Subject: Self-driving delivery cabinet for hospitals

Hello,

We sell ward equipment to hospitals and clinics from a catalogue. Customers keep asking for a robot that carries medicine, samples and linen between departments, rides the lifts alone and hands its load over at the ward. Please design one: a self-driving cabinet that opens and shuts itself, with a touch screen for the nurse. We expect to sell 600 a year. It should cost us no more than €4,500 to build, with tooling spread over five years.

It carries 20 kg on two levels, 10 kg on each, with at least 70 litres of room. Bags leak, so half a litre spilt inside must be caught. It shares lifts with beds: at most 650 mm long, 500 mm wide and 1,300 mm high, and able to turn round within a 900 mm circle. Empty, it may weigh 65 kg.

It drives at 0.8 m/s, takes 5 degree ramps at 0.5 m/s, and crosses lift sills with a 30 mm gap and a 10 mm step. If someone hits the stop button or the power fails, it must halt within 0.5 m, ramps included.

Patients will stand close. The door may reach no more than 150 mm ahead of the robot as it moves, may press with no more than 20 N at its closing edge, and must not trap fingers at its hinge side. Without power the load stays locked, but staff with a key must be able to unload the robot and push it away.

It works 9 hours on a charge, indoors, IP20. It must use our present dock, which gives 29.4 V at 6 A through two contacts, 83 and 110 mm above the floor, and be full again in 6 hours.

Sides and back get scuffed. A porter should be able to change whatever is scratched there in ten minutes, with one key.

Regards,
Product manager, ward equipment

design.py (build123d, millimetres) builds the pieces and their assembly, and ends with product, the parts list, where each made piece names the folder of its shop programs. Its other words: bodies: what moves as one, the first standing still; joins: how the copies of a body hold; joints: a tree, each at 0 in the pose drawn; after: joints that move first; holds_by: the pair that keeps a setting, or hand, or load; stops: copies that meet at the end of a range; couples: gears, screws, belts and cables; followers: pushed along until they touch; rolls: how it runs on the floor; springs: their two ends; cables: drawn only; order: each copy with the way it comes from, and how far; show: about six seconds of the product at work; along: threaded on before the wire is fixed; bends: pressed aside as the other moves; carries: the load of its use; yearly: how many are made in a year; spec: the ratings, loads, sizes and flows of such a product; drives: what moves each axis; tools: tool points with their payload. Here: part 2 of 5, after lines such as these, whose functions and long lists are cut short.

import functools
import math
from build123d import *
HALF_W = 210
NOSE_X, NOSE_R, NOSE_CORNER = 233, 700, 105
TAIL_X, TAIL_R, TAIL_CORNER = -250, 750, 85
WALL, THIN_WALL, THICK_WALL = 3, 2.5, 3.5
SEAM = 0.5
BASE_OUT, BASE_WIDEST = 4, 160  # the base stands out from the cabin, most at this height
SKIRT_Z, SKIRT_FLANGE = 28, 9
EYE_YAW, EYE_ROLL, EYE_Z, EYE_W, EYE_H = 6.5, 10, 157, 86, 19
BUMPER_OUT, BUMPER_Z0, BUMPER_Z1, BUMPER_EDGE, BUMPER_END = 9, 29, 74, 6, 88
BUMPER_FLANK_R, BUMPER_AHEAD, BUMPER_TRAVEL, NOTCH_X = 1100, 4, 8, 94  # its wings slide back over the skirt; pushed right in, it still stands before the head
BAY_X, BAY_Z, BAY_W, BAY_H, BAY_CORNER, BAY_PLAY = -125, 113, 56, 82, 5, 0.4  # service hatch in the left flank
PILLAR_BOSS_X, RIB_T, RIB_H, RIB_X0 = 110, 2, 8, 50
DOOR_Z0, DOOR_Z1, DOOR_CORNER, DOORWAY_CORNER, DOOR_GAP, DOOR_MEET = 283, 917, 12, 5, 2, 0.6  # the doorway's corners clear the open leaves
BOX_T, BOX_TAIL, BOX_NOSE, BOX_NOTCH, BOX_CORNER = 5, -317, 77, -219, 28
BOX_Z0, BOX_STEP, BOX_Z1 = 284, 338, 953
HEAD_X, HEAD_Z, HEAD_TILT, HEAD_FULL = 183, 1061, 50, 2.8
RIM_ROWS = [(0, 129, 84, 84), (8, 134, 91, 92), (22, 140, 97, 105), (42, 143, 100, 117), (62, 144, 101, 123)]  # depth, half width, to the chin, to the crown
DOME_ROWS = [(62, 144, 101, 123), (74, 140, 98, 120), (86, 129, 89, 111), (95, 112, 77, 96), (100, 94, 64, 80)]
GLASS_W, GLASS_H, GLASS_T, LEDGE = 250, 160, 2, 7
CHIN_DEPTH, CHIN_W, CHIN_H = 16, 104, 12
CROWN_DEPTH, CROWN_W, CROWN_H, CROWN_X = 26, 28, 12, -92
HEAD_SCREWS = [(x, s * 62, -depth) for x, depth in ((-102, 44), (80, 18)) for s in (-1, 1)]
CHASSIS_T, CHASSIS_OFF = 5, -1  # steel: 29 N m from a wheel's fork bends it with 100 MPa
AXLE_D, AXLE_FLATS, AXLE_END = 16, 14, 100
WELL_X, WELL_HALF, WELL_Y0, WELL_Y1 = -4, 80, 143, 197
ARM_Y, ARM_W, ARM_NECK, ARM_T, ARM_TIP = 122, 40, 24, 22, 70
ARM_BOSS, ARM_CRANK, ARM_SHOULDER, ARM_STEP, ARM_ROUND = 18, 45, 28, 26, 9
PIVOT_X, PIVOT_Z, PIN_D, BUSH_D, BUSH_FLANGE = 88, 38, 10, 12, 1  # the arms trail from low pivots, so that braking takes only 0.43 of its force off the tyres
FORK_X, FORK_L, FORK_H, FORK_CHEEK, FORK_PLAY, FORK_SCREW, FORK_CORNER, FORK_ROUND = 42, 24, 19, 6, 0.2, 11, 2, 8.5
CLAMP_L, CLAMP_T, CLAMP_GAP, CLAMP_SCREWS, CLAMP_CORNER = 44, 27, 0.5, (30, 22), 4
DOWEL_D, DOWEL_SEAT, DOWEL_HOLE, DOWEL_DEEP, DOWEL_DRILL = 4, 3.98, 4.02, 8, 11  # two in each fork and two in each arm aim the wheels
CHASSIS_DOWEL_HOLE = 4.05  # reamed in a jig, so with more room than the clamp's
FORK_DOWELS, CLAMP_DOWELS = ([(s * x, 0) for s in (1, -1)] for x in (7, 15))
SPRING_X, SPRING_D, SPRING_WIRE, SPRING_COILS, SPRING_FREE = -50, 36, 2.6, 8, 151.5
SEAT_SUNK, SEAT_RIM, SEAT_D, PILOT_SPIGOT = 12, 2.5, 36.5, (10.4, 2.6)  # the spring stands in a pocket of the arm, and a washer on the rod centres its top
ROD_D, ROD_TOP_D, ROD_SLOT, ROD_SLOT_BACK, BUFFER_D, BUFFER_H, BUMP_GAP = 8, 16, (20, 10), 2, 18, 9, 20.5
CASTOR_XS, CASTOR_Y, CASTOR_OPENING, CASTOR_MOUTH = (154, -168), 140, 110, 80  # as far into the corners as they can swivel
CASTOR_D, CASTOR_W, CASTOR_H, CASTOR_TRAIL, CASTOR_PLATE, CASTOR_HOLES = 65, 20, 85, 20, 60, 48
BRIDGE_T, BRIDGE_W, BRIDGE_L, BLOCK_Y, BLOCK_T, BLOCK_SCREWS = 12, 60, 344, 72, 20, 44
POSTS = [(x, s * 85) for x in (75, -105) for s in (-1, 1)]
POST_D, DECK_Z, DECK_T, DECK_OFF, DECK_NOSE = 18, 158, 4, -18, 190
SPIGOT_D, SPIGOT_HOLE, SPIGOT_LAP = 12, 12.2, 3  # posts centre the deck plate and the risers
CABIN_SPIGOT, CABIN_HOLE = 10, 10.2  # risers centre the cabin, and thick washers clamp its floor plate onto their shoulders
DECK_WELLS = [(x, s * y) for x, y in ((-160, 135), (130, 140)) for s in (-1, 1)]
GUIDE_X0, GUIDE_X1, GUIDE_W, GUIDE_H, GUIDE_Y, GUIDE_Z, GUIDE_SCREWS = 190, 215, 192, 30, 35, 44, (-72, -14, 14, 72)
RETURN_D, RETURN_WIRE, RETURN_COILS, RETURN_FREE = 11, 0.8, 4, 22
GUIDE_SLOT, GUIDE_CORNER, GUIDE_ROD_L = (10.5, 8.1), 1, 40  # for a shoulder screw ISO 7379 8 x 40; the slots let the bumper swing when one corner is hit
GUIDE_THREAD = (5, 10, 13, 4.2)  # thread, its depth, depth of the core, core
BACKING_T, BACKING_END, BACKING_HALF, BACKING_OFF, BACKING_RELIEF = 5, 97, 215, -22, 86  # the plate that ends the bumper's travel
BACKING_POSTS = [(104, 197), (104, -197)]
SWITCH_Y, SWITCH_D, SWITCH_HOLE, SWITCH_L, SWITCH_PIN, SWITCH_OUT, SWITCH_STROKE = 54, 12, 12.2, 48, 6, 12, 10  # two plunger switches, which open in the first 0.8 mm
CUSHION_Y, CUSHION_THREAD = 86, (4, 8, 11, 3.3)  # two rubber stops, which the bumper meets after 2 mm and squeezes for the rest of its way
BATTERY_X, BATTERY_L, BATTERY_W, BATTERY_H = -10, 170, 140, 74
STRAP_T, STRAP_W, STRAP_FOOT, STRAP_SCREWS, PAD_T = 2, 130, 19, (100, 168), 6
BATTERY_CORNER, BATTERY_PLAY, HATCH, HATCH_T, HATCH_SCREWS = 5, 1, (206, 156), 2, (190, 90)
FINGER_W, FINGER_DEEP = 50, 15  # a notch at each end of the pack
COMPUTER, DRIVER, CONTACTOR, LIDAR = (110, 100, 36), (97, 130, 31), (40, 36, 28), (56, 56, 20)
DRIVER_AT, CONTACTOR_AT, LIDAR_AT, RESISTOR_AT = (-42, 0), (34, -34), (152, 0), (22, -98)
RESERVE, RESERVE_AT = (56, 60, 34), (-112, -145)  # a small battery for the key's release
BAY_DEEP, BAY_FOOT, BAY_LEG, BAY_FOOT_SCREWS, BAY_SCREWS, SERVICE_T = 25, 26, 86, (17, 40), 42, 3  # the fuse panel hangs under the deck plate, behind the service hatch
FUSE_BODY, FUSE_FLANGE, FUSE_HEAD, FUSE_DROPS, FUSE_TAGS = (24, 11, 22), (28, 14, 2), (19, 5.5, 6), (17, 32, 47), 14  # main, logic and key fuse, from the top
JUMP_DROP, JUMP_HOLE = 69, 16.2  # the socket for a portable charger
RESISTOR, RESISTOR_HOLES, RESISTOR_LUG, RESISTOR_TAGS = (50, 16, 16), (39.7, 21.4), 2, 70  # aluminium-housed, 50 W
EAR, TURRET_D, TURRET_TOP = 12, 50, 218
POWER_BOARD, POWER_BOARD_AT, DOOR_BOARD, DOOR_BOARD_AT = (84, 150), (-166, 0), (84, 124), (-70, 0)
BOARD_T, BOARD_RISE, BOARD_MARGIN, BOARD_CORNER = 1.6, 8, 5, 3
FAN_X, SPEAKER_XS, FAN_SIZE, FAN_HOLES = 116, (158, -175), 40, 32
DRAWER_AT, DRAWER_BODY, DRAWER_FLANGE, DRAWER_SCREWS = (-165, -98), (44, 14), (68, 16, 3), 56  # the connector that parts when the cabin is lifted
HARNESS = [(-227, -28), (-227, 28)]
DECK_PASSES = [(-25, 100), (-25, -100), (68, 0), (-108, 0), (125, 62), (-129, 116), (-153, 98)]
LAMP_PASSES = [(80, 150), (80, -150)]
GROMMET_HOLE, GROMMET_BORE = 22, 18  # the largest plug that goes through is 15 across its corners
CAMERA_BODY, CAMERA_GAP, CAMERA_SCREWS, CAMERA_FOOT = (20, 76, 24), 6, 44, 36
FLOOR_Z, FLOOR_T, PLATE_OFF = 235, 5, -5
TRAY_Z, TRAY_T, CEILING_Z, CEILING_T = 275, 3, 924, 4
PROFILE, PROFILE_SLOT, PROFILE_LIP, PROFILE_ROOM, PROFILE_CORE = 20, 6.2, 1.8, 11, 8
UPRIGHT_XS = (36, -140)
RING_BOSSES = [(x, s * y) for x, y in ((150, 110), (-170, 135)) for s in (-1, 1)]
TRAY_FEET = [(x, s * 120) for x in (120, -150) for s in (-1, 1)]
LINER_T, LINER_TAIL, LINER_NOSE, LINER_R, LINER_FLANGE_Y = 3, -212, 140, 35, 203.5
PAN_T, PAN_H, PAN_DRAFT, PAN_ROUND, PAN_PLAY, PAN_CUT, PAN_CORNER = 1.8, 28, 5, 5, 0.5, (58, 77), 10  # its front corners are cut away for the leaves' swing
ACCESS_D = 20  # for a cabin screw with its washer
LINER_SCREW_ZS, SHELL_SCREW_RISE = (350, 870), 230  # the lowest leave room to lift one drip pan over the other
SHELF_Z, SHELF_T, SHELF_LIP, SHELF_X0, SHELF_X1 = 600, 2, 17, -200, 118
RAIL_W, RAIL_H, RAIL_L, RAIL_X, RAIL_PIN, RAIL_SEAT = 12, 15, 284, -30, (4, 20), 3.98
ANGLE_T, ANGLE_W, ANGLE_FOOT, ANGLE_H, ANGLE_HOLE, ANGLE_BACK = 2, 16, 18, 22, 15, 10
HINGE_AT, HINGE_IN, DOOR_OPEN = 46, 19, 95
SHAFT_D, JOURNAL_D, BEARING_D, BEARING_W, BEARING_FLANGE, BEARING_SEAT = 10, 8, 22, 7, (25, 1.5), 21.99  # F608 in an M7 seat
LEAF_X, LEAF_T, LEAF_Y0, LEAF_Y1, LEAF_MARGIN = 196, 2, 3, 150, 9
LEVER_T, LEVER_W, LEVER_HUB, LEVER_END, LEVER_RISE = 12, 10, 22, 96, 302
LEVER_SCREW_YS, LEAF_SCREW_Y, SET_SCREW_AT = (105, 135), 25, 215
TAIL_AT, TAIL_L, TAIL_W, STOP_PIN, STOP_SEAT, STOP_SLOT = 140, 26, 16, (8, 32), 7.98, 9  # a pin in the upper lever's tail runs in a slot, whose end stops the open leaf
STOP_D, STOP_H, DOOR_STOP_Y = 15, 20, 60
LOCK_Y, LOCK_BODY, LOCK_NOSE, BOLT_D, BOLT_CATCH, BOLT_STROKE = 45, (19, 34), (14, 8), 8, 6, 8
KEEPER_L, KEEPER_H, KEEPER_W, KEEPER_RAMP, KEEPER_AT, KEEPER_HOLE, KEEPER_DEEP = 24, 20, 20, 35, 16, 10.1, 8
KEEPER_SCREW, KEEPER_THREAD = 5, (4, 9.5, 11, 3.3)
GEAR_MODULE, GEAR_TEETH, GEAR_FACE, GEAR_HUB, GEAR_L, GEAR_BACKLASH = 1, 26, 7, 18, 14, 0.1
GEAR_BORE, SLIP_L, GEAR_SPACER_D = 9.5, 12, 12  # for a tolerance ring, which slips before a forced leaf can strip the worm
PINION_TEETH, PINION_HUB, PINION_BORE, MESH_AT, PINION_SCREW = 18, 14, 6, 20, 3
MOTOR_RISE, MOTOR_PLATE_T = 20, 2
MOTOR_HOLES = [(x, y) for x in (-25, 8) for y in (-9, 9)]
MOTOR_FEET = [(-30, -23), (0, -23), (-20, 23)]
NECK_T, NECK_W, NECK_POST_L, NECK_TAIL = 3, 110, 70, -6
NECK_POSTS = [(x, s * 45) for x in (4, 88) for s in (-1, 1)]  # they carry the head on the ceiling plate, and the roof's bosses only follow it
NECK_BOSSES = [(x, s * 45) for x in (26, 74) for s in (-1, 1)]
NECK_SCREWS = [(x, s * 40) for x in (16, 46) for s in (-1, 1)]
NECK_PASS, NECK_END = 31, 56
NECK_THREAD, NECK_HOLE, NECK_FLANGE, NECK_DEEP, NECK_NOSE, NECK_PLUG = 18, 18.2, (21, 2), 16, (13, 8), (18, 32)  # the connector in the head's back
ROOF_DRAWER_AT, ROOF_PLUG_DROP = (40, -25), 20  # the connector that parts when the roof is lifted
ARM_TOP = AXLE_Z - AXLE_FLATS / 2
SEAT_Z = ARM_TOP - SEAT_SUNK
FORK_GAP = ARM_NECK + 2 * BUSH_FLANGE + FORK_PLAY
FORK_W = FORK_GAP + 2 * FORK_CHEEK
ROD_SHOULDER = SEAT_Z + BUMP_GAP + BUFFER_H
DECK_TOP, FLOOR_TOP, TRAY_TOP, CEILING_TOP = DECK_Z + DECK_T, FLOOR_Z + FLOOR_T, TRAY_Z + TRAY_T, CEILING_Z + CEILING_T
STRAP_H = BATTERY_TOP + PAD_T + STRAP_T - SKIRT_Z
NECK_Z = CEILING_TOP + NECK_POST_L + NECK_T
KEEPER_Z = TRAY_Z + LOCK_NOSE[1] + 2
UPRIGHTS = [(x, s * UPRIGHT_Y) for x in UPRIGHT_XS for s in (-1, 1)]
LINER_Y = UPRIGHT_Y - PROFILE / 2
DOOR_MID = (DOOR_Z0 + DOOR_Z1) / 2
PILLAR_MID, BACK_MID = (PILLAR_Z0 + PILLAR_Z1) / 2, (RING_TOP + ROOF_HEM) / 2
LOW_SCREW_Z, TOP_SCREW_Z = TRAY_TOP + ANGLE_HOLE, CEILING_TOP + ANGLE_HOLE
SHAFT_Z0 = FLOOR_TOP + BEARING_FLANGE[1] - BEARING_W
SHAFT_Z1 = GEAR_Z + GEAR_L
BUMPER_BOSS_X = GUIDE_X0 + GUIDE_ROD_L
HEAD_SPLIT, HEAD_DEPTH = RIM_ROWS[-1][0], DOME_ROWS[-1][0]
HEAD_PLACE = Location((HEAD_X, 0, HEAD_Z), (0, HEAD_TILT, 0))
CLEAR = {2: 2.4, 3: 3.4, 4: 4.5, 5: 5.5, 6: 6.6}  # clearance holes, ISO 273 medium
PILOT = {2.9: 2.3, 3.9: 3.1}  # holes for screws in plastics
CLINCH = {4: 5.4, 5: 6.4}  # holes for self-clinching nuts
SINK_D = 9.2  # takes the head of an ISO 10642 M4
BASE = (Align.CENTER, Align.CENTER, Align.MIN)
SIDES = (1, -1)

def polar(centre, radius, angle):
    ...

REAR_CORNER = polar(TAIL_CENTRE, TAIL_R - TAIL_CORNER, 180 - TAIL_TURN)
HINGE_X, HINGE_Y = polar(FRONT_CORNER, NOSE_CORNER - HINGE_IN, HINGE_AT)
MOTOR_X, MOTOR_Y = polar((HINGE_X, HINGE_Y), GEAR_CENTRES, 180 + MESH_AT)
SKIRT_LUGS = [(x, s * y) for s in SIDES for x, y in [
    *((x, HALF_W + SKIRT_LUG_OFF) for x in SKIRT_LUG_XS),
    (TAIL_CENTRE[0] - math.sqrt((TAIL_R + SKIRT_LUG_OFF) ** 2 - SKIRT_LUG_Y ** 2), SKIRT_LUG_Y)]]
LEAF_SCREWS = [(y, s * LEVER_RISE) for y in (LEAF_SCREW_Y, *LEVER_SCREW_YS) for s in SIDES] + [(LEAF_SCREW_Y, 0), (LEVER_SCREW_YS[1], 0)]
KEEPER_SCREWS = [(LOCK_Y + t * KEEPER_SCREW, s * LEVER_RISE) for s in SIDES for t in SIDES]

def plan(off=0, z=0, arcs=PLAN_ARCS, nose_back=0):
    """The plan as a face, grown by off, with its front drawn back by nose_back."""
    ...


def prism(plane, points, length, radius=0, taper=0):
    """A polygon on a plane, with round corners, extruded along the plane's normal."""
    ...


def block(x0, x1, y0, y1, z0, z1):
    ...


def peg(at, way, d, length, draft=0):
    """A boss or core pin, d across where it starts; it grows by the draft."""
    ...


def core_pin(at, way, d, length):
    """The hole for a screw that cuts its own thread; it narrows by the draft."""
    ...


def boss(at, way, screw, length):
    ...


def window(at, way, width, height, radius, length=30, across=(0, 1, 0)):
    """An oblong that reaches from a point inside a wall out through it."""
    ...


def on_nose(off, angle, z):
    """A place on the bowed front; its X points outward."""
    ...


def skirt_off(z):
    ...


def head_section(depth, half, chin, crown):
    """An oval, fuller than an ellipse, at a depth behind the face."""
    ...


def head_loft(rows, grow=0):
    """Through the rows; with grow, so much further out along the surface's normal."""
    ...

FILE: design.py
# ---------------------------------------------------------------- head

def glass_pocket(grow, z0, z1, flare=0):
    sizes = (GLASS_W / 2 + grow, GLASS_H / 2 + grow, GLASS_H / 2 + grow)
    return Solid.make_loft([head_section(-z0, *sizes), head_section(-z1, *(s + flare for s in sizes))], ruled=True)


@functools.cache
def rim_body():
    return head_loft(RIM_ROWS)


def chin_window():
    return window((76, 0, -CHIN_DEPTH), (1, 0, 0), CHIN_W, CHIN_H, CHIN_H, 50)


def crown_window(play=0):
    return window((CROWN_X, 0, -CROWN_DEPTH), (-1, 0, 0), CROWN_W - play, CROWN_H - play, CROWN_H, 70)


@functools.cache
def rim_room():
    """The inside of the rim, less its four bosses, with the opening for the display."""
    rows = [*RIM_ROWS[:-1], (HEAD_SPLIT + 1, *RIM_ROWS[-1][1:])]
    with BuildPart() as room:
        add(head_loft(rows, -THIN_WALL))
        add([block(-200, 200, -200, 200, -GLASS_T - THIN_WALL, 10), *(boss(seat, (0, 0, 1), 2.9, -seat[2]) for seat in HEAD_SCREWS)], mode=Mode.SUBTRACT)
        add(glass_pocket(-LEDGE, -GLASS_T - THIN_WALL - 1, -GLASS_T + 1))
    return room.part


def glass_seat():
    return glass_pocket(0.2, -GLASS_T, 1, 0.1)


def make_head_rim():
    with BuildPart() as rim:
        add(rim_body())
        add(rim_room(), mode=Mode.SUBTRACT)
        add([glass_seat(), chin_window(), crown_window()], mode=Mode.SUBTRACT)
    return rim.part


@functools.cache
def dome_body():
    return head_loft(DOME_ROWS)


def dome_wells():
    """They reach forward to the rim's bosses"""
    return [peg(seat, (0, 0, -1), 11, HEAD_DEPTH + seat[2], 1) for seat in HEAD_SCREWS]


@functools.cache
def dome_room():
    """The inside of the back, less its screw wells and the bosses for the neck bracket."""
    rows = [(HEAD_SPLIT - 1, *DOME_ROWS[0][1:]), *DOME_ROWS[1:]]
    with BuildPart() as room:
        add(head_loft(rows, -THIN_WALL))
        add([block(-200, 200, -200, 200, -200, THIN_WALL - HEAD_DEPTH), *dome_wells(),
             *(peg((x, y, 13 - HEAD_DEPTH), (0, 0, -1), 8, 13, 1) for x, y in NECK_SCREWS)], mode=Mode.SUBTRACT)
    return room.part


def dome_holes():
    wells = [peg((x, y, z - THIN_WALL), (0, 0, -1), 7, HEAD_DEPTH, 1).fuse(peg((x, y, z + 1), (0, 0, -1), 3.2, 5)) for x, y, z in HEAD_SCREWS]
    return [*wells, *(core_pin((x, y, -HEAD_DEPTH - 1), (0, 0, 1), PILOT[3.9], 15) for x, y in NECK_SCREWS), peg((NECK_PASS, 0, -HEAD_DEPTH - 1), (0, 0, 1), NECK_HOLE, 5)]


def make_crown_camera():
    """It reads marks on the ceiling; its slanted pane lies flush in the rim."""
    with BuildPart() as camera:
        add(crown_window(0.1))
        add(rim_body(), mode=Mode.INTERSECT)
    return camera.part


def make_head_back():
    with BuildPart() as back:
        add(dome_body())
        add([peg(seat, (0, 0, -1), 11, HEAD_SPLIT + seat[2] + 2, 1) for seat in HEAD_SCREWS])
        add(dome_room(), mode=Mode.SUBTRACT)
        add(dome_holes(), mode=Mode.SUBTRACT)
    return back.part


def make_display():
    """Cover glass with the panel and its processor bonded behind it."""
    with BuildPart() as display:
        add(glass_pocket(0, -GLASS_T, 0))
        with Locations((0, 0, -GLASS_T - 3)):
            Box(112, 180, 6)
        with Locations((0, 0, -GLASS_T - 13)):
            Box(80, 120, 14)
    return display.part


# ---------------------------------------------------------------- black enclosure

def make_side_panel():
    """Its X and Y are the robot's X and Z."""
    with BuildPart() as panel:
        with BuildSketch() as outline:
            Polygon((BOX_TAIL, BOX_STEP), (BOX_NOTCH, BOX_STEP), (BOX_NOTCH, BOX_Z0), (BOX_NOSE, BOX_Z0), (BOX_NOSE, BOX_Z1), (BOX_TAIL, BOX_Z1), align=None)
            fillet(outline.vertices().group_by(Axis.X)[-1], BOX_CORNER)
            fillet(outline.vertices().sort_by_distance((BOX_NOTCH, BOX_STEP, 0))[0], 3)  # the cutter's radius
            with Locations((UPRIGHT_XS[0], LOW_SCREW_Z), (UPRIGHT_XS[0], TOP_SCREW_Z)):
                Circle(2.5, mode=Mode.SUBTRACT)
        extrude(amount=BOX_T)
    return panel.part


def make_back_panel():
    with BuildPart() as panel:
        Box(BOX_Z1 - BOX_STEP, 2 * HALF_W, BOX_T, align=BASE)
    return panel.part


def make_end_panel():
    """Lid and floor of the enclosure, cut round the cabin's back."""
    with BuildPart() as panel:
        with BuildSketch():
            with Locations((BOX_TAIL + BOX_T, 0)):
                Rectangle(REAR_CORNER[0] - 32 - BOX_TAIL - BOX_T, 2 * HALF_W, align=(Align.MIN, Align.CENTER))
            add(plan(SEAM), mode=Mode.SUBTRACT)
        extrude(amount=BOX_T)
    return panel.part


# ---------------------------------------------------------------- hole patterns

def grid(centre, dx, dy):
    return [(centre[0] + i * dx / 2, centre[1] + j * dy / 2) for i in SIDES for j in SIDES]


def ears(centre, size, count=2):
    """The screws of a bought box, in the ears on its left and right sides."""
    return grid(centre, size[0] - 30, size[1] + EAR) if count == 4 else [(centre[0], centre[1] + s * (size[1] + EAR) / 2) for s in SIDES]


def board_holes(centre, size):
    return grid(centre, size[0] - 2 * BOARD_MARGIN, size[1] - 2 * BOARD_MARGIN)


def camera_place(side):
    """The middle of a depth camera's back."""
    return on_nose(BASE_OUT - CAMERA_GAP - CAMERA_BODY[0], side * EYE_YAW, DECK_Z)


CASTORS = [(x, s * CASTOR_Y) for x in CASTOR_XS for s in SIDES]
BLOCKS = [(x, s * BLOCK_Y) for x in CASTOR_XS for s in SIDES]
BLOCK_H, BLOCK_HOLES = CASTOR_H - SKIRT_Z, [(s * BLOCK_SCREWS / 2, 0) for s in SIDES]
BRIDGE_FEET = [(x + dx, y) for x, y in BLOCKS for dx, _ in BLOCK_HOLES]
FORK_PINS = [(FORK_X + x, s * ARM_Y) for s in SIDES for x, _ in FORK_DOWELS]
FORK_FEET = [(FORK_X, s * ARM_Y + t * FORK_SCREW) for s in SIDES for t in SIDES]
RODS = [(SPRING_X, s * ARM_Y) for s in SIDES]
GUIDE_X = (GUIDE_X0 + GUIDE_X1) / 2
GUIDE_FEET = [(GUIDE_X, y) for y in GUIDE_SCREWS]
DRAWER_FEET, ROOF_DRAWER_FEET = ([(x + s * DRAWER_SCREWS / 2, y) for s in SIDES] for x, y in (DRAWER_AT, ROOF_DRAWER_AT))
BAY_Y = HALF_W + skirt_off(BAY_Z) - SERVICE_T - BAY_DEEP  # the fuse panel's face
BAY_FEET = [(BAY_X + s * BAY_FOOT_SCREWS[1] / 2, BAY_Y - BAY_FOOT_SCREWS[0]) for s in SIDES]
STRAP_FEET = grid((BATTERY_X, 0), *STRAP_SCREWS)
HATCH_FEET = grid((BATTERY_X, 0), *HATCH_SCREWS)
CASTOR_SCREWS = [p for c in CASTORS for p in grid(c, CASTOR_HOLES, CASTOR_HOLES)]
RESISTOR_FEET = grid(RESISTOR_AT, *RESISTOR_HOLES)[::3]
DOOR_STOPS = [(LEAF_X - STOP_D / 2, s * DOOR_STOP_Y) for s in SIDES]
LOCKS = [(LEAF_X + LEAF_T + KEEPER_AT, s * LOCK_Y) for s in SIDES]
FAN_SCREWS, SPEAKER_SCREWS = ([(x + s * FAN_HOLES / 2, s * FAN_HOLES / 2) for x in xs for s in SIDES] for xs in ((FAN_X,), SPEAKER_XS))
DECK_BOXES = ears(DRIVER_AT, DRIVER, 4) + ears(CONTACTOR_AT, CONTACTOR) + ears(LIDAR_AT, LIDAR) + ears(RESERVE_AT, RESERVE)
CAMERA_FOOT_HOLES = [(7 - CAMERA_FOOT, s * 15) for s in SIDES]
CAMERA_FEET = [tuple((camera_place(s) * Pos(x, y)).position)[:2] for s in SIDES for x, y in CAMERA_FOOT_HOLES]
CAMERA_SCREW_RISE = 8.5
HINGES = [(HINGE_X, s * HINGE_Y) for s in SIDES]
MOTOR_POSTS = [(MOTOR_X + x, s * (MOTOR_Y + y)) for s in SIDES for x, y in MOTOR_FEET]
TAIL_ANGLE = (TAIL_X + THICK_WALL + ANGLE_BACK + 0.1, 0)
HALL_SCREWS = [(x, y + s * 7) for x, y in LOCKS for s in SIDES]  # a Hall switch lies plumb over each bolt

# Holes that are drilled after cutting: tapped ones by thread, in each plate's own X and Y
CHASSIS_TAPS = {6: BRIDGE_FEET, 5: STRAP_FEET + HATCH_FEET, 4: BACKING_POSTS, 3: FAN_SCREWS + SPEAKER_SCREWS}
DECK_TAPS = {4: DECK_WELLS + DECK_BOXES + CAMERA_FEET + DRAWER_FEET + BAY_FEET, 3: board_holes(POWER_BOARD_AT, POWER_BOARD) + RESISTOR_FEET}
FLOOR_TAPS = {4: TRAY_FEET + DRAWER_FEET}
CEILING_TAPS = {4: MOTOR_POSTS + DOOR_STOPS + ROOF_DRAWER_FEET, 3: board_holes(DOOR_BOARD_AT, DOOR_BOARD) + HALL_SCREWS}


def circles(*patterns):
    """A sketch of holes: each pattern maps a diameter to its centres."""
    with BuildSketch() as holes:
        for pattern in patterns:
            for d, centres in pattern.items():
                with Locations(*centres):
                    Circle(d / 2)
    return holes.sketch


# ---------------------------------------------------------------- plates

def make_chassis_plate():
    with BuildPart() as plate:
        with BuildSketch() as outline:
            add(plan(CHASSIS_OFF))
            with Locations(*[Location((x, y), math.copysign(45, y)) for x, y in CASTORS[:2]]):  # the front castors' openings run out at the corners
                Circle(CASTOR_OPENING / 2, mode=Mode.SUBTRACT)
                Rectangle(CASTOR_OPENING, CASTOR_MOUTH, align=(Align.MIN, Align.CENTER), mode=Mode.SUBTRACT)
            fillet([v for v in outline.vertices() if any(math.dist((v.X, v.Y), c) < 0.7 * CASTOR_OPENING for c in CASTORS[:2])], 2)
            with Locations(*[(WELL_X, s * (WELL_Y0 + WELL_Y1) / 2) for s in SIDES]):
                RectangleRounded(2 * WELL_HALF, WELL_Y1 - WELL_Y0, 14, mode=Mode.SUBTRACT)
            with Locations(*[(x, 0) for x in (FAN_X, *SPEAKER_XS)]):
                with GridLocations(0, 8, 1, 4):
                    SlotOverall(22, 4, mode=Mode.SUBTRACT)
            with Locations((BATTERY_X, 0)):
                RectangleRounded(BATTERY_L + BATTERY_PLAY, BATTERY_W + BATTERY_PLAY, BATTERY_CORNER, mode=Mode.SUBTRACT)  # the battery goes in from below
                RectangleRounded(BATTERY_L + 2 * FINGER_DEEP, FINGER_W, 8, mode=Mode.SUBTRACT)
            add(circles({CASTOR_OPENING: CASTORS[2:], CLEAR[6]: POSTS + FORK_FEET, CLEAR[5]: GUIDE_FEET, CLEAR[4]: RODS + SKIRT_LUGS, CHASSIS_DOWEL_HOLE: FORK_PINS}, CHASSIS_TAPS), mode=Mode.SUBTRACT)
        extrude(amount=CHASSIS_T)
    return plate.part


def make_battery_hatch():
    with BuildPart() as hatch:
        with BuildSketch():
            RectangleRounded(*HATCH, 8)
            add(circles({CLEAR[5]: grid((0, 0), *HATCH_SCREWS)}), mode=Mode.SUBTRACT)
        extrude(amount=HATCH_T)
    return hatch.part


def make_bumper_backing():
    """Its edge is the bumper's hard stop, all round and out to the ends of both wings."""
    with BuildPart() as plate:
        with BuildSketch():
            add(plan(BUMPER_OUT - WALL).moved(Pos(BUMPER_AHEAD - BUMPER_TRAVEL, 0)))
            add([plan(BACKING_OFF), circles({BACKING_RELIEF: CASTORS[:2]})], mode=Mode.SUBTRACT)
            with Locations((GUIDE_X0, 0)):
                RectangleRounded(NOSE_X - GUIDE_X0 - 10, GUIDE_W, 4, align=(Align.MIN, Align.CENTER))
            with Locations((BACKING_END, 0)):
                RectangleRounded(NOSE_X, 2 * BACKING_HALF, 4, align=(Align.MIN, Align.CENTER), mode=Mode.INTERSECT)
            add(circles({CLEAR[5]: GUIDE_FEET, CLEAR[4]: BACKING_POSTS}), mode=Mode.SUBTRACT)
        extrude(amount=BACKING_T)
    return plate.part


def make_deck_plate():
    with BuildPart() as plate:
        with BuildSketch():
            add(plan(DECK_OFF))
            with Locations((DECK_NOSE, 0)):
                Rectangle(100, 500, align=(Align.MIN, Align.CENTER), mode=Mode.SUBTRACT)
            with Locations(*[(0, s * (WELL_Y0 + 50)) for s in SIDES]):
                RectangleRounded(2 * WELL_HALF, 100, 14, mode=Mode.SUBTRACT)
            add(circles({GROMMET_HOLE: DECK_PASSES, SPIGOT_HOLE: POSTS, CLEAR[4]: RODS}, DECK_TAPS), mode=Mode.SUBTRACT)
        extrude(amount=DECK_T)
    return plate.part


def make_floor_plate():
    with BuildPart() as plate:
        with BuildSketch():
            add(plan(PLATE_OFF))
            with Locations(DRAWER_AT):
                RectangleRounded(*(size + 1 for size in DRAWER_BODY), 1.5, mode=Mode.SUBTRACT)
            add(circles({BEARING_SEAT: HINGES, CABIN_HOLE: POSTS, CLEAR[5]: UPRIGHTS, 5: RING_BOSSES}, FLOOR_TAPS), mode=Mode.SUBTRACT)
        extrude(amount=FLOOR_T)
    return plate.part


def make_cabin_tray():
    """With the drip pans and four plugs out, a key reaches the four cabin screws through it; the cabin then lifts off its connector."""
    with BuildPart() as tray:
        with BuildSketch():
            add(plan(PLATE_OFF))
            with Locations(*UPRIGHTS):
                RectangleRounded(PROFILE + 2, PROFILE + 2, 1.5, mode=Mode.SUBTRACT)
            add(circles({SHAFT_D + 2: HINGES, GROMMET_HOLE: HARNESS, LOCK_NOSE[0] + 0.2: LOCKS, ACCESS_D: POSTS, CLEAR[4]: TRAY_FEET, CLINCH[5]: [TAIL_ANGLE], CLINCH[4]: DOOR_STOPS}), mode=Mode.SUBTRACT)
        extrude(amount=TRAY_T)
        with Locations(*[(x, y, TRAY_T) for x, y in TRAY_FEET]):
            CounterSinkHole(CLEAR[4] / 2, SINK_D / 2, counter_sink_angle=90)
    return tray.part


def pan_body(wall=0, height=PAN_H):
    """It fills the left half of the load space's floor, between the liner and the leaves' stops."""
    x0, x1, y0, y1 = LINER_TAIL + LINER_T + PAN_PLAY, LEAF_X - STOP_D - PAN_PLAY, PAN_PLAY / 2, LINER_Y - LINER_T - PAN_PLAY
    with BuildPart() as body:
        with BuildSketch(Plane.XY.offset(wall)) as outline:
            Polygon((x0, y0), (x1, y0), (x1, y1 - PAN_CUT[1]), (x1 - PAN_CUT[0], y1), (x0, y1), align=None)
            corners = outline.vertices().sort_by_distance((x0, y1, 0))
            fillet(corners[0], LINER_R)
            fillet(corners[1:], PAN_CORNER)
            offset(amount=-wall - (PAN_H - wall) * math.tan(math.radians(PAN_DRAFT)))
        extrude(amount=height - wall, taper=-PAN_DRAFT)
        fillet(body.edges().group_by(Axis.Z)[0], PAN_ROUND - wall)
    return body.part


def make_drip_pan():
    """One of two. Each holds 1.7 litres, and is lifted over the other and drawn out level between the open leaves."""
    with BuildPart() as pan:
        add(pan_body())
        add(pan_body(PAN_T, PAN_H + 1), mode=Mode.SUBTRACT)
    return pan.part


def make_right_drip_pan():
    with BuildPart() as pan:
        mirror(make_drip_pan(), about=Plane.XZ)
    return pan.part


STOP_WAY_END = TAIL_AT + DOOR_OPEN - math.degrees((STOP_SLOT - STOP_PIN[0]) / 2 / TAIL_L)
STOP_WAYS = [ThreePointArc(*(polar(hinge, TAIL_L, s * a) for a in (TAIL_AT - 3, TAIL_AT + DOOR_OPEN / 2, STOP_WAY_END))) for s, hinge in zip(SIDES, HINGES)]


def make_ceiling_plate():
    with BuildPart() as plate:
        with BuildSketch():
            add(plan(PLATE_OFF))
            add(circles({BEARING_SEAT: HINGES, GROMMET_HOLE: HARNESS + LAMP_PASSES, CLEAR[5]: UPRIGHTS + NECK_POSTS, CLINCH[5]: [TAIL_ANGLE]}, CEILING_TAPS), mode=Mode.SUBTRACT)
            for way in STOP_WAYS:
                SlotArc(way, STOP_SLOT, mode=Mode.SUBTRACT)
        extrude(amount=CEILING_T)
    return plate.part


def make_motor_plate():
    with BuildPart() as plate:
        with BuildSketch():
            with Locations((-12, 0)):
                RectangleRounded(52, 60, 5)
            add(circles({11: [(0, 0)], CLEAR[3]: MOTOR_HOLES, CLEAR[4]: MOTOR_FEET}), mode=Mode.SUBTRACT)
        extrude(amount=MOTOR_PLATE_T)
    return plate.part


def make_door_panel():
    """Its X and Y are the left leaf's Y and Z."""
    with BuildPart() as panel:
        with BuildSketch():
            with Locations(((LEAF_Y0 + LEAF_Y1) / 2, 0)):
                RectangleRounded(LEAF_Y1 - LEAF_Y0, DOOR_Z1 - DOOR_Z0 - 2 * LEAF_MARGIN, 5)
            add(circles({CLEAR[4]: LEAF_SCREWS + KEEPER_SCREWS}), mode=Mode.SUBTRACT)
        extrude(amount=LEAF_T)
    return panel.part


SERVICE_HOLES = [(s * BAY_SCREWS / 2, 0) for s in SIDES]


def make_service_hatch():
    """It lies flush in the skirt."""
    with BuildPart() as hatch:
        with BuildSketch():
            RectangleRounded(BAY_W - 2 * BAY_PLAY, BAY_H - 2 * BAY_PLAY, BAY_CORNER - BAY_PLAY)
        extrude(amount=SERVICE_T)
        with Locations(*[(x, y, SERVICE_T) for x, y in SERVICE_HOLES]):
            CounterSinkHole(CLEAR[4] / 2, SINK_D / 2, counter_sink_angle=90)
    return hatch.part


def make_battery_pad():
    with BuildPart() as pad:
        Box(STRAP_W - 10, COMPUTER[1] - 10, 1.5 * PAD_T, align=BASE)  # squeezed by a third
    return pad.part


def make_rubber_buffer():
    with BuildPart() as buffer:
        Cylinder(BUFFER_D / 2, BUFFER_H, align=BASE)
        Hole((ROD_D + 0.1) / 2)
    return buffer.part


def circuit_board(size):
    with BuildPart() as board:
        with BuildSketch():
            RectangleRounded(*size, BOARD_CORNER)
            add(circles({3.2: board_holes((0, 0), size)}), mode=Mode.SUBTRACT)
        extrude(amount=BOARD_T)
    return board.part


def make_power_board():
    return circuit_board(POWER_BOARD)


def make_door_board():
    return circuit_board(DOOR_BOARD)


# ---------------------------------------------------------------- bent sheet

def folded(plane, points, thickness, width, radii=None):
    """Sheet along a centre line that is drawn on a plane; the bends have one thickness inside unless radii say more."""
    with BuildPart() as sheet:
        with BuildSketch(plane):
            with BuildLine():
                FilletPolyline(*points, radius=[r + thickness / 2 for r in radii] if radii else 1.5 * thickness)
            trace(line_width=thickness)
        extrude(amount=width / 2, both=True)
    return sheet.part


def hat(span, height, foot, t):
    """The centre line of a hat section that stands on z = 0."""
    half = [(span / 2 + t / 2, height - t / 2), (span / 2 + t / 2, t / 2), (span / 2 + t + foot, t / 2)]
    return [(-y, z) for y, z in half[::-1]] + half


STRAP_LINE = hat(BATTERY_W + BATTERY_PLAY, STRAP_H, STRAP_FOOT, STRAP_T)


def make_battery_strap():
    """It also carries the computer."""
    with BuildPart() as strap:
        add(folded(Plane.YZ, STRAP_LINE, STRAP_T, STRAP_W))
        extrude(circles({CLEAR[5]: grid((0, 0), *STRAP_SCREWS), CLINCH[4]: ears((0, 0), COMPUTER, 4)}), amount=STRAP_H, mode=Mode.SUBTRACT)
    return strap.part


def angle_line(foot, height):
    """An angle whose back lies at x = 0 and whose foot stands on z = 0."""
    return [(-foot, ANGLE_T / 2), (-ANGLE_T / 2, ANGLE_T / 2), (-ANGLE_T / 2, height)]

def make_shell_angle():
    with BuildPart() as angle:
        add(folded(Plane.XZ, angle_line(ANGLE_FOOT, ANGLE_H), ANGLE_T, ANGLE_W))
        add([peg((-ANGLE_BACK, 0, 0), (0, 0, 1), CLEAR[5], ANGLE_T), peg((0, 0, ANGLE_HOLE), (-1, 0, 0), CLINCH[4], ANGLE_T)], mode=Mode.SUBTRACT)
    return angle.part


CAMERA_LEG, CAMERA_BRACKET_W = 17, 56


def make_camera_bracket():
    with BuildPart() as bracket:
        add(folded(Plane.XZ, angle_line(CAMERA_FOOT, CAMERA_LEG), ANGLE_T, CAMERA_BRACKET_W))
        extrude(circles({CLEAR[4]: CAMERA_FOOT_HOLES}), amount=ANGLE_T, mode=Mode.SUBTRACT)
        add([peg((0, s * CAMERA_SCREWS / 2, ANGLE_T + CAMERA_SCREW_RISE), (-1, 0, 0), CLEAR[3], ANGLE_T) for s in SIDES], mode=Mode.SUBTRACT)
    return bracket.part


def make_fuse_panel():
    """It hangs by its foot, so that its Z points down."""
    back, span = BAY_FOOT_SCREWS
    with BuildPart() as panel:
        add(folded(Plane.XZ, angle_line(BAY_FOOT, BAY_LEG), ANGLE_T, BAY_W))
        extrude(circles({CLEAR[4]: [(-back, s * span / 2) for s in SIDES]}), amount=ANGLE_T, mode=Mode.SUBTRACT)
        with BuildSketch(Plane.YZ):
            with Locations(*[(0, drop) for drop in FUSE_DROPS]):
                RectangleRounded(*FUSE_BODY[:2], 1)
            add(circles({JUMP_HOLE: [(0, JUMP_DROP)], CLINCH[4]: [(x, DECK_Z - BAY_Z) for x, _ in SERVICE_HOLES]}))
        extrude(amount=-ANGLE_T, mode=Mode.SUBTRACT)
    return panel.part


def on_head_back(x, y=0, behind=0):
    return (HEAD_PLACE * Pos(x, y, -HEAD_DEPTH - behind)).position


HEAD_OUT = (HEAD_PLACE * Pos(0, 0, 1)).position - HEAD_PLACE.position
NECK_KNEE = (on_head_back(0, 0, NECK_T / 2).Z - NECK_Z + NECK_T / 2) / math.sin(math.radians(HEAD_TILT))  # down the head's back to the bend
NECK_LINE = [(NECK_TAIL, NECK_Z - NECK_T / 2), *((p.X, p.Z) for p in (on_head_back(x, 0, NECK_T / 2) for x in (NECK_KNEE, NECK_END)))]


def make_neck_bracket():
    """It stands on four posts, and also carries the roof's plug."""
    with BuildPart() as bracket:
        add(folded(Plane.XZ, NECK_LINE, NECK_T, NECK_W))
        add([peg((x, y, NECK_Z), (0, 0, -1), d, NECK_T) for d, holes in ((CLEAR[4], NECK_BOSSES), (CLINCH[5], NECK_POSTS), (4, ROOF_DRAWER_FEET)) for x, y in holes], mode=Mode.SUBTRACT)
        add([peg(on_head_back(x, y), -HEAD_OUT, d, NECK_T) for x, y, d in [*((x, y, CLEAR[4]) for x, y in NECK_SCREWS), (NECK_PASS, 0, NECK_FLANGE[0] + 3)]], mode=Mode.SUBTRACT)
    return bracket.part


LINER_H = CEILING_Z - TRAY_TOP - 1
LINER_MID = TRAY_TOP + LINER_H / 2
LINER_HALF = [(LINER_TAIL + LINER_T / 2, LINER_Y - LINER_T / 2), (LINER_NOSE - LINER_T / 2, LINER_Y - LINER_T / 2), (LINER_NOSE - LINER_T / 2, LINER_FLANGE_Y)]
LINER_LINE, LINER_RADII = [(x, -y) for x, y in LINER_HALF[::-1]] + LINER_HALF, (LINER_T, LINER_R, LINER_R, LINER_T)
JAMB_SCREWS = [(PILLAR_BOSS_X, PILLAR_MID + s * SHELL_SCREW_RISE) for s in SIDES]
LINER_HOLES = [(x, z) for x in UPRIGHT_XS for z in (*LINER_SCREW_ZS, SHELF_Z - RAIL_H / 2)]


def make_liner():
    """About its middle height. A flange at each side closes the gap to the pillar."""
    with BuildPart() as liner:
        add(folded(Plane.XY, LINER_LINE, LINER_T, LINER_H, LINER_RADII))
        add([peg((x, -HALF_W, z - LINER_MID), (0, 1, 0), 5, 2 * HALF_W) for x, z in LINER_HOLES + JAMB_SCREWS], mode=Mode.SUBTRACT)
    return liner.part


SHELF_W, RAIL_Y = 2 * (LINER_Y - LINER_T - 1), LINER_Y - LINER_T - RAIL_W / 2 - 0.05
RAIL_PINS = [(RAIL_X, s * RAIL_Y) for s in SIDES]
SHELF_CUT = 18  # its rear corners clear the liner's
SHELF_LINE = [(SHELF_X0 + SHELF_T / 2, z) for z in (SHELF_LIP, SHELF_T / 2)] + [(SHELF_X1 - SHELF_T / 2, z) for z in (SHELF_T / 2, SHELF_LIP)]


def make_shelf():
    """It lies on z = 0, with a lip turned up in front and behind. A pin in each rail keeps it from sliding."""
    x, y = SHELF_X0 + 2 * SHELF_T + 1, SHELF_W / 2 - SHELF_CUT
    half = [(SHELF_X0, -y), (x, -y), (x + SHELF_CUT, -SHELF_W / 2), (SHELF_X1, -SHELF_W / 2)]
    with BuildPart() as shelf:
        add(folded(Plane.XZ, SHELF_LINE, SHELF_T, SHELF_W))
        with BuildSketch():
            Polygon(*half, *[(x, -y) for x, y in half[::-1]], align=None)
            add(circles({RAIL_PIN[0] + 1: RAIL_PINS}), mode=Mode.SUBTRACT)
        extrude(amount=SHELF_LIP, mode=Mode.INTERSECT)
    return shelf.part


# ---------------------------------------------------------------- sawn and milled pieces

UPRIGHT_L, UPRIGHT_PORT, UPRIGHT_THREAD = CEILING_Z - FLOOR_TOP, 4.2, 16


def blind(at, way, thread, deep, drilled, core):
    """A blind hole that is tapped or reamed."""
    return peg(at, way, thread, deep).fuse(peg(at, way, core, drilled))


def profile_outline():
    """20 x 20 profile with four slots of 6."""
    a, b, c, e = PROFILE / 2, PROFILE / 2 - PROFILE_LIP, PROFILE_CORE / 2, PROFILE_ROOM / 2
    half = [(a, 1 - a), (a, -PROFILE_SLOT / 2), (b, -PROFILE_SLOT / 2), (b, -e), (e + 1.1, -e), (c, 1.1 - c)]
    side = half + [(x, -y) for x, y in half[::-1]]
    return [(x * cos - y * sin, x * sin + y * cos) for cos, sin in ((1, 0), (0, 1), (-1, 0), (0, -1)) for x, y in side]


def make_upright():
    with BuildPart() as upright:
        with BuildSketch():
            Polygon(*profile_outline(), align=None)
            Circle(UPRIGHT_PORT / 2, mode=Mode.SUBTRACT)
        extrude(amount=UPRIGHT_L)
        with Locations((0, 0, 0), (0, 0, UPRIGHT_L)):
            Cylinder(2.5, 2 * UPRIGHT_THREAD, mode=Mode.SUBTRACT)
    return upright.part


RAIL_HOLES = [x - RAIL_X for x in UPRIGHT_XS]


def make_shelf_rail():
    with BuildPart() as rail:
        Box(RAIL_L, RAIL_W, RAIL_H)
        add([peg((x, -RAIL_W, 0), (0, 1, 0), CLEAR[4], 2 * RAIL_W) for x in RAIL_HOLES], mode=Mode.SUBTRACT)
        Hole(RAIL_SEAT / 2)
    return rail.part


BRIDGE_HOLES = [(x, s * BLOCK_Y) for s in SIDES for x, _ in BLOCK_HOLES]
BRIDGE_TAPS = [p for s in SIDES for p in grid((0, s * CASTOR_Y), CASTOR_HOLES, CASTOR_HOLES)]


def make_castor_bracket():
    """A bar across the chassis, with a castor under each end."""
    with BuildPart() as bracket:
        with BuildSketch():
            Rectangle(BRIDGE_W, BRIDGE_L)
            add(circles({CLEAR[6]: BRIDGE_HOLES, 5: BRIDGE_TAPS}), mode=Mode.SUBTRACT)
        extrude(amount=BRIDGE_T)
    return bracket.part


def make_castor_block():
    with BuildPart() as piece:
        with BuildSketch():
            Rectangle(BRIDGE_W, BLOCK_T)
            add(circles({CLEAR[6]: BLOCK_HOLES}), mode=Mode.SUBTRACT)
        extrude(amount=BLOCK_H)
    return piece.part


def dowel_holes(centres, d, way):
    """Reamed from the face at z = 0."""
    return [blind((x, y, 0), (0, 0, way), d, DOWEL_DEEP, DOWEL_DRILL, round(d - 0.2, 1)) for x, y in centres]


ARM_PIVOT = (PIVOT_X, PIVOT_Z - ARM_TOP)
ARM_TOP_FACE = Plane((0, 0, 0), x_dir=(1, 0, 0), z_dir=(0, 1, 0))


def arm_outline():
    """From the side: the spring's lower tail, the flat under the axle, and a crank down to the pivot."""
    slope, tail = math.tan(math.radians(ARM_CRANK)), SEAT_RIM - SEAT_SUNK
    with BuildSketch() as outline:
        with BuildLine():
            eye = CenterArc(ARM_PIVOT, ARM_BOSS / 2, -90 - ARM_CRANK, 180)
            under, over = ((end.X - (y - end.Y) / slope, y) for end, y in ((eye @ 0, -ARM_T), (eye @ 1, 0)))
            FilletPolyline(eye @ 1, over, (-ARM_STEP, 0), (tail / slope - ARM_STEP, tail), (-ARM_TIP, tail), (-ARM_TIP, -ARM_T), under, eye @ 0,
                           radius=[ARM_ROUND, 1, ARM_ROUND, 1, 1, ARM_ROUND])
        make_face()
    return outline.sketch


def arm_seat():
    with BuildSketch(ARM_TOP_FACE) as seat:
        with Locations((SPRING_X, 0)):
            Circle(SEAT_D / 2)
    return seat.sketch


def arm_slot():
    """The spring's rod passes through it."""
    with BuildSketch(ARM_TOP_FACE) as slot:
        with Locations((SPRING_X - ROD_SLOT_BACK, 0)):
            SlotOverall(*ROD_SLOT)
    return slot.sketch


def make_swing_arm():
    """Its origin lies under the wheel's axle, on its top face; its X and Y are the robot's X and Z."""
    with BuildPart() as arm:
        extrude(arm_outline(), amount=ARM_W / 2, both=True)
        add([block(ARM_SHOULDER, 2 * PIVOT_X, -ARM_TOP, 1, z, z + ARM_W) for z in (ARM_NECK / 2, -ARM_NECK / 2 - ARM_W)], mode=Mode.SUBTRACT)
        with Locations(ARM_PIVOT):
            Hole(BUSH_D / 2)
        chamfer([e for e in arm.edges().filter_by(GeomType.CIRCLE) if abs(e.radius - BUSH_D / 2) < 0.01 and e.is_closed], 0.5)
        extrude(arm_seat(), amount=-SEAT_SUNK, mode=Mode.SUBTRACT)
        extrude(arm_slot(), amount=-ARM_T, mode=Mode.SUBTRACT)
        extrude(ARM_TOP_FACE * circles({6: grid((0, 0), *CLAMP_SCREWS)}), amount=-ARM_T, mode=Mode.SUBTRACT)
        add([ARM_TOP_FACE * seat for seat in dowel_holes(CLAMP_DOWELS, DOWEL_SEAT, -1)], mode=Mode.SUBTRACT)
    return arm.part


CLAMP_SLOT_W, CLAMP_SLOT_H = AXLE_D + 0.1, AXLE_FLATS - CLAMP_GAP


def make_axle_clamp():
    with BuildPart() as clamp:
        with BuildSketch():
            RectangleRounded(CLAMP_L, ARM_W, CLAMP_CORNER)
            add(circles({CLEAR[6]: grid((0, 0), *CLAMP_SCREWS)}), mode=Mode.SUBTRACT)
        extrude(amount=CLAMP_T)
        Box(CLAMP_SLOT_W, ARM_W, CLAMP_SLOT_H, align=BASE, mode=Mode.SUBTRACT)  # takes the flatted shaft of a 6.5 inch hub motor
        add(dowel_holes(CLAMP_DOWELS, DOWEL_HOLE, 1), mode=Mode.SUBTRACT)
    return clamp.part


FORK_PIN = (PIVOT_X - FORK_X, PIVOT_Z - SKIRT_Z)


def fork_outline():
    """From above: the foot lies behind the pivot, and two cheeks reach forward to it."""
    tip = FORK_PIN[0] + ARM_BOSS / 2
    half = [(-FORK_L / 2, -FORK_W / 2), (tip, -FORK_W / 2), (tip, -FORK_GAP / 2), (FORK_L / 2, -FORK_GAP / 2)]
    with BuildSketch() as outline:
        Polygon(*half, *[(x, -y) for x, y in half[::-1]], align=None)
        back, throat, tips = outline.vertices().group_by(Axis.X)
        fillet(throat, FORK_ROUND)
        fillet(back + tips, FORK_CORNER)
    return outline.sketch


def make_pivot_fork():
    with BuildPart() as fork:
        extrude(fork_outline(), amount=FORK_H)
        extrude(circles({6: [(0, s * FORK_SCREW) for s in SIDES]}), amount=FORK_H, mode=Mode.SUBTRACT)
        add(dowel_holes(FORK_DOWELS, DOWEL_SEAT, 1), mode=Mode.SUBTRACT)
        add(peg((FORK_PIN[0], -FORK_W, FORK_PIN[1]), (0, 1, 0), PIN_D, 2 * FORK_W), mode=Mode.SUBTRACT)
    return fork.part


GUIDE_T = GUIDE_X1 - GUIDE_X0
GUIDE_SWITCHES, GUIDE_CUSHIONS = ([(GUIDE_T / 2, s * y, GUIDE_Z - SKIRT_Z) for s in SIDES] for y in (SWITCH_Y, CUSHION_Y))  # on its front face


def guide_slots():
    with BuildSketch(Plane.YZ) as slots:
        with Locations(*[(s * GUIDE_Y, GUIDE_Z - SKIRT_Z) for s in SIDES]):
            SlotOverall(*GUIDE_SLOT)
    return slots.sketch


def make_bumper_guide():
    """It also holds the bumper's switches and rubber stops."""
    with BuildPart() as guide:
        with BuildSketch():
            RectangleRounded(GUIDE_T, GUIDE_W, GUIDE_CORNER)
        extrude(amount=GUIDE_H)
        extrude(guide_slots(), amount=GUIDE_T, both=True, mode=Mode.SUBTRACT)
        add([blind((0, y, z), (0, 0, way), *GUIDE_THREAD) for y in GUIDE_SCREWS for z, way in ((0, 1), (GUIDE_H, -1))], mode=Mode.SUBTRACT)
        add([*(peg(at, (-1, 0, 0), SWITCH_HOLE, GUIDE_T) for at in GUIDE_SWITCHES), *(blind(at, (-1, 0, 0), *CUSHION_THREAD) for at in GUIDE_CUSHIONS)], mode=Mode.SUBTRACT)
    return guide.part


KEEPER_TAPS = [(0, DOOR_MID - LEVER_RISE - KEEPER_Z, s * KEEPER_SCREW) for s in SIDES]


def keeper_outline():
    """From the side. Its ramp and its underside hold the bolt down until the leaf is home."""
    rise = DOOR_Z0 + LEAF_MARGIN - KEEPER_Z
    with BuildSketch() as outline:
        Polygon((0, rise), (rise / math.tan(math.radians(KEEPER_RAMP)), 0), (KEEPER_L, 0), (KEEPER_L, KEEPER_H), (0, KEEPER_H), align=None)
        fillet(outline.vertices(), 1)
    return outline.sketch


def make_keeper():
    """Its X and Y are the robot's X and Z. The bolt enters the one at a leaf's foot; the one at its head holds the magnet."""
    with BuildPart() as keeper:
        extrude(keeper_outline(), amount=KEEPER_W / 2, both=True)
        add([peg((KEEPER_AT, 0, 0), (0, 1, 0), KEEPER_HOLE, KEEPER_DEEP), *(blind(at, (1, 0, 0), *KEEPER_THREAD) for at in KEEPER_TAPS)], mode=Mode.SUBTRACT)
        with Locations(Plane((KEEPER_AT, KEEPER_DEEP, 0), z_dir=(0, 1, 0))):
            Cone(KEEPER_HOLE / 2, 0, 0.3 * KEEPER_HOLE, align=BASE, mode=Mode.SUBTRACT)  # the drill's point
    return keeper.part


PIN_AT = polar((0, 0), TAIL_L, TAIL_AT)


def lever_outline(tail=False):
    """About the door shaft."""
    x1, x0, y0 = LEAF_X - HINGE_X, LEAF_X - LEVER_W - HINGE_X, LEVER_END - HINGE_Y
    r, knee = LEVER_HUB / 2, LEAF_Y1 - HINGE_Y
    with BuildSketch() as outline:
        with BuildLine():
            hub = ThreePointArc(polar((0, 0), r, 40), polar((0, 0), r, 130), polar((0, 0), r, 220))
            FilletPolyline(hub @ 1, (x0, knee - 10), (x0, y0), (x1, y0), (x1, knee + 6), hub @ 0, radius=4.5)
        make_face()
        if tail:
            with BuildLine():
                tip = ThreePointArc(*(polar(PIN_AT, TAIL_W / 2, a) for a in (55, TAIL_AT, 220)))
                Polyline(tip @ 1, hub @ 1, polar((0, 0), r, 55), tip @ 0)
            make_face()
    return outline.sketch


SET_SCREW_WAY = Vector(polar((0, 0), 1, SET_SCREW_AT))


def door_lever(outline, holes):
    with BuildPart() as lever:
        extrude(outline, amount=LEVER_T / 2, both=True)
        extrude(circles({SHAFT_D: [(0, 0)]}, holes), amount=LEVER_T, both=True, mode=Mode.SUBTRACT)
        add([peg((0, y - HINGE_Y, 0), (1, 0, 0), CLEAR[4], 30) for y in LEVER_SCREW_YS] + [peg((0, 0, 0), SET_SCREW_WAY, 5, LEVER_HUB)], mode=Mode.SUBTRACT)
    return lever.part


def make_lower_lever():
    return door_lever(lever_outline(), {})


def make_upper_lever():
    return door_lever(lever_outline(tail=True), {STOP_SEAT: [PIN_AT]})


# ---------------------------------------------------------------- turned pieces

def turned(outline):
    """A round piece about Z from its half section of (radius, z)."""
    with BuildPart() as piece:
        with BuildSketch(Plane.XZ):
            Polygon(*outline, align=None)
        revolve(axis=Axis.Z)
    return piece.part


def stepped(*steps, edge=0.5):
    """The outside of a shaft, from (diameter, from, to) steps; both ends are chamfered."""
    line = [p for d, z0, z1 in steps for p in ((d / 2, z0), (d / 2, z1))]
    (r0, z0), (r1, z1) = line[0], line[-1]
    return [(r0 - edge, z0), (r0, z0 + edge), *line[1:-1], (r1, z1 - edge), (r1 - edge, z1)]


def shaft(outside, thread=None):
    """A solid shaft; with thread, tapped at both ends."""
    z0, z1 = outside[0][1], outside[-1][1]
    with BuildPart() as piece:
        add(turned([(0, z0), *outside, (0, z1)]))
        if thread:
            add([blind((0, 0, z), (0, 0, way), *thread) for z, way in ((z0, 1), (z1, -1))], mode=Mode.SUBTRACT)
    return piece.part


POST_L, RISER_L = DECK_Z - SKIRT_Z, FLOOR_Z - DECK_TOP
POST_OUTSIDE, POST_THREAD = stepped((POST_D, 0, POST_L), (SPIGOT_D, POST_L, POST_L + DECK_T + SPIGOT_LAP)), (6, 20, 23, 5)
RISER_OUTSIDE, RISER_SOCKET = stepped((POST_D, 0, RISER_L), (CABIN_SPIGOT, RISER_L, RISER_L + FLOOR_T - 1), edge=0.8), SPIGOT_LAP + 0.5
ROD_PILOT = POST_L - PILOT_SPIGOT[1]
ROD_OUTSIDE, ROD_THREAD = stepped((ROD_D, 0, ROD_SHOULDER - SKIRT_Z), (ROD_TOP_D, ROD_SHOULDER - SKIRT_Z, ROD_PILOT), (PILOT_SPIGOT[0], ROD_PILOT, POST_L)), (4, 10, 13, 3.3)
PIN_HEAD, PIN_GROOVE, PIN_GROOVE_W, PIN_CLIP = (14, 2.5), 8, 1.05, FORK_W + 0.2  # groove for an E-clip DIN 6799 8
PIN_OUTSIDE = stepped((PIN_HEAD[0], -PIN_HEAD[1], 0), (PIN_D - 0.04, 0, PIN_CLIP), (PIN_GROOVE, PIN_CLIP, PIN_CLIP + PIN_GROOVE_W), (PIN_D - 0.04, PIN_CLIP + PIN_GROOVE_W, PIN_CLIP + 4))
SHAFT_SHOULDERS = (FLOOR_TOP + BEARING_FLANGE[1] - SHAFT_Z0, CEILING_Z - BEARING_FLANGE[1] - 0.3 - SHAFT_Z0)
SHAFT_L = SHAFT_Z1 - SHAFT_Z0
SHAFT_OUTSIDE = stepped((JOURNAL_D - 0.02, 0, SHAFT_SHOULDERS[0]), (SHAFT_D - 0.04, *SHAFT_SHOULDERS), (JOURNAL_D - 0.02, SHAFT_SHOULDERS[1], SHAFT_L))
SET_SCREW_Z = GEAR_L - 3.5
SHAFT_FLATS = [(DOOR_MID + s * LEVER_RISE - SHAFT_Z0, SHAFT_D / 2 - 1) for s in SIDES]  # z, distance from the axis
FLAT_W = 8


def make_base_post():
    return shaft(POST_OUTSIDE, POST_THREAD)


def make_riser():
    return turned([(CLEAR[6] / 2, RISER_SOCKET), (SPIGOT_HOLE / 2, RISER_SOCKET), (SPIGOT_HOLE / 2, 0), *RISER_OUTSIDE, (CLEAR[6] / 2, RISER_OUTSIDE[-1][1])])


def make_spring_rod():
    return shaft(ROD_OUTSIDE, ROD_THREAD)


def make_pivot_pin():
    return shaft(PIN_OUTSIDE)


def make_door_shaft():
    with BuildPart() as piece:
        add(shaft(SHAFT_OUTSIDE))
        for z, flat in SHAFT_FLATS:
            with Locations((-flat, 0, z)):
                Box(SHAFT_D, 2 * SHAFT_D, FLAT_W, align=(Align.MAX, Align.CENTER, Align.CENTER), mode=Mode.SUBTRACT)
    return piece.part


def spur_gear(teeth, hub, bore, screw=None):
    """Involute teeth of 20 degrees, one of them on +X, and a hub; a set screw lies on +X too."""
    pitch = GEAR_MODULE * teeth / 2
    base, root, tip = pitch * math.cos(math.radians(20)), pitch - 1.25 * GEAR_MODULE, pitch + GEAR_MODULE

    def half_tooth(r):
        now, at_pitch = math.acos(min(base / r, 1)), math.radians(20)
        return math.degrees((math.pi * GEAR_MODULE / 2 - GEAR_BACKLASH) / (2 * pitch) + math.tan(at_pitch) - at_pitch - math.tan(now) + now)

    radii = [base + (tip - base) * f for f in (0, 0.15, 0.4, 0.7, 1)]
    with BuildPart() as gear:
        with BuildSketch():
            with BuildLine():
                for a in (360 / teeth * k for k in range(teeth)):
                    rise, fall = (Spline(*[polar((0, 0), r, a + s * half_tooth(r)) for r in radii]) for s in (-1, 1))
                    Line(rise @ 1, fall @ 1)
                    Polyline(fall @ 0, polar((0, 0), root, a + half_tooth(base)), *(polar((0, 0), r, a + 360 / teeth - half_tooth(base)) for r in (root, base)))
            make_face()
        extrude(amount=GEAR_FACE)
        Cylinder(hub / 2, GEAR_L, align=BASE)
        Hole(bore / 2)
        if screw:
            add(peg((0, 0, SET_SCREW_Z), (1, 0, 0), screw, hub), mode=Mode.SUBTRACT)
    return gear.part


def make_door_gear():
    return spur_gear(GEAR_TEETH, GEAR_HUB, GEAR_BORE)


def make_door_pinion():
    return spur_gear(PINION_TEETH, PINION_HUB, PINION_BORE, PINION_SCREW)


def sleeve(outside, bore, length):
    return turned([(bore / 2, 0), (outside / 2, 0), (outside / 2, length), (bore / 2, length)])


def make_wheel_spring():
    return sleeve(SPRING_D, SPRING_D - 2 * SPRING_WIRE, DECK_Z - SEAT_Z)


def make_bumper_spring():
    return sleeve(RETURN_D, RETURN_D - 2 * RETURN_WIRE, BUMPER_BOSS_X - GUIDE_X1)


# ---------------------------------------------------------------- bought parts, to their sizes

SOCKET_HEADS = {6: 10}  # ISO 4762
BUTTON_HEADS = {3: (5.7, 1.65), 4: (7.6, 2.2), 5: (9.5, 2.75), 6: (10.5, 3.3)}  # ISO 7380
PAN_HEADS = {2.9: (5.5, 2.4), 3.9: (7.4, 3.2)}
KEYS = {3: 2, 4: 2.5, 5: 3, 6: 4}
WASHERS = {4: (12, 4.3, 1), 10: (30, 10.5, 2.5)}  # ISO 7093: outside, bore, thickness
CABIN_WASHER = (17, 6.4, 3)  # DIN 6340; it bridges the spigot's hole
LOCK_WASHER, STRIP_NUT = (7.6, 4.1, 0.9), (4, 7, 3.2)  # DIN 127 B and ISO 4032, M4


def hexagon(across, z0, z1):
    return prism(Plane.XY.offset(z0), [polar((0, 0), across / math.sqrt(3), 60 * k) for k in range(6)], z1 - z0)


def screw(d, length, head, key):
    """The head is an outline of (radius, z) from the shank up."""
    top = head[-1][1]
    with BuildPart() as piece:
        add(turned([(0, -length), (0.39 * d, -length), (d / 2, 0.12 * d - length), *head, (0, top)]))
        add(hexagon(key, top - 0.3 * d, top), mode=Mode.SUBTRACT)
    return piece.part


@functools.cache
def make_button_screw(d, length):
    across, high = BUTTON_HEADS[d]
    return screw(d, length, [(d / 2, 0), (across / 2, 0), (across / 2, 0.15 * high), (0.42 * across, 0.58 * high), (0.27 * across, high)], KEYS[d])


@functools.cache
def make_socket_screw(d, length):
    return screw(d, length, [(d / 2, 0), (SOCKET_HEADS[d] / 2, 0), (SOCKET_HEADS[d] / 2, d)], 0.8 * d)


def make_countersunk_screw(d, length):
    return screw(d, length, [(d / 2, -0.62 * d), (1.12 * d, 0)], KEYS[d])


@functools.cache
def make_tapping_screw(d, length):
    across, high = PAN_HEADS[d]
    return turned([(0, -length), (0.1 * d, -length), (d / 2, 0.8 * d - length), (d / 2, 0), (across / 2, 0), (across / 2, 0.58 * high), (0.33 * across, high), (0, high)])


def make_set_screw(d, length):
    return screw(d, length, [(d / 2, 0)], d / 2)


def make_nut(d, across, high):
    with BuildPart() as nut:
        add(hexagon(across, 0, high))
        Hole(d / 2)
    return nut.part
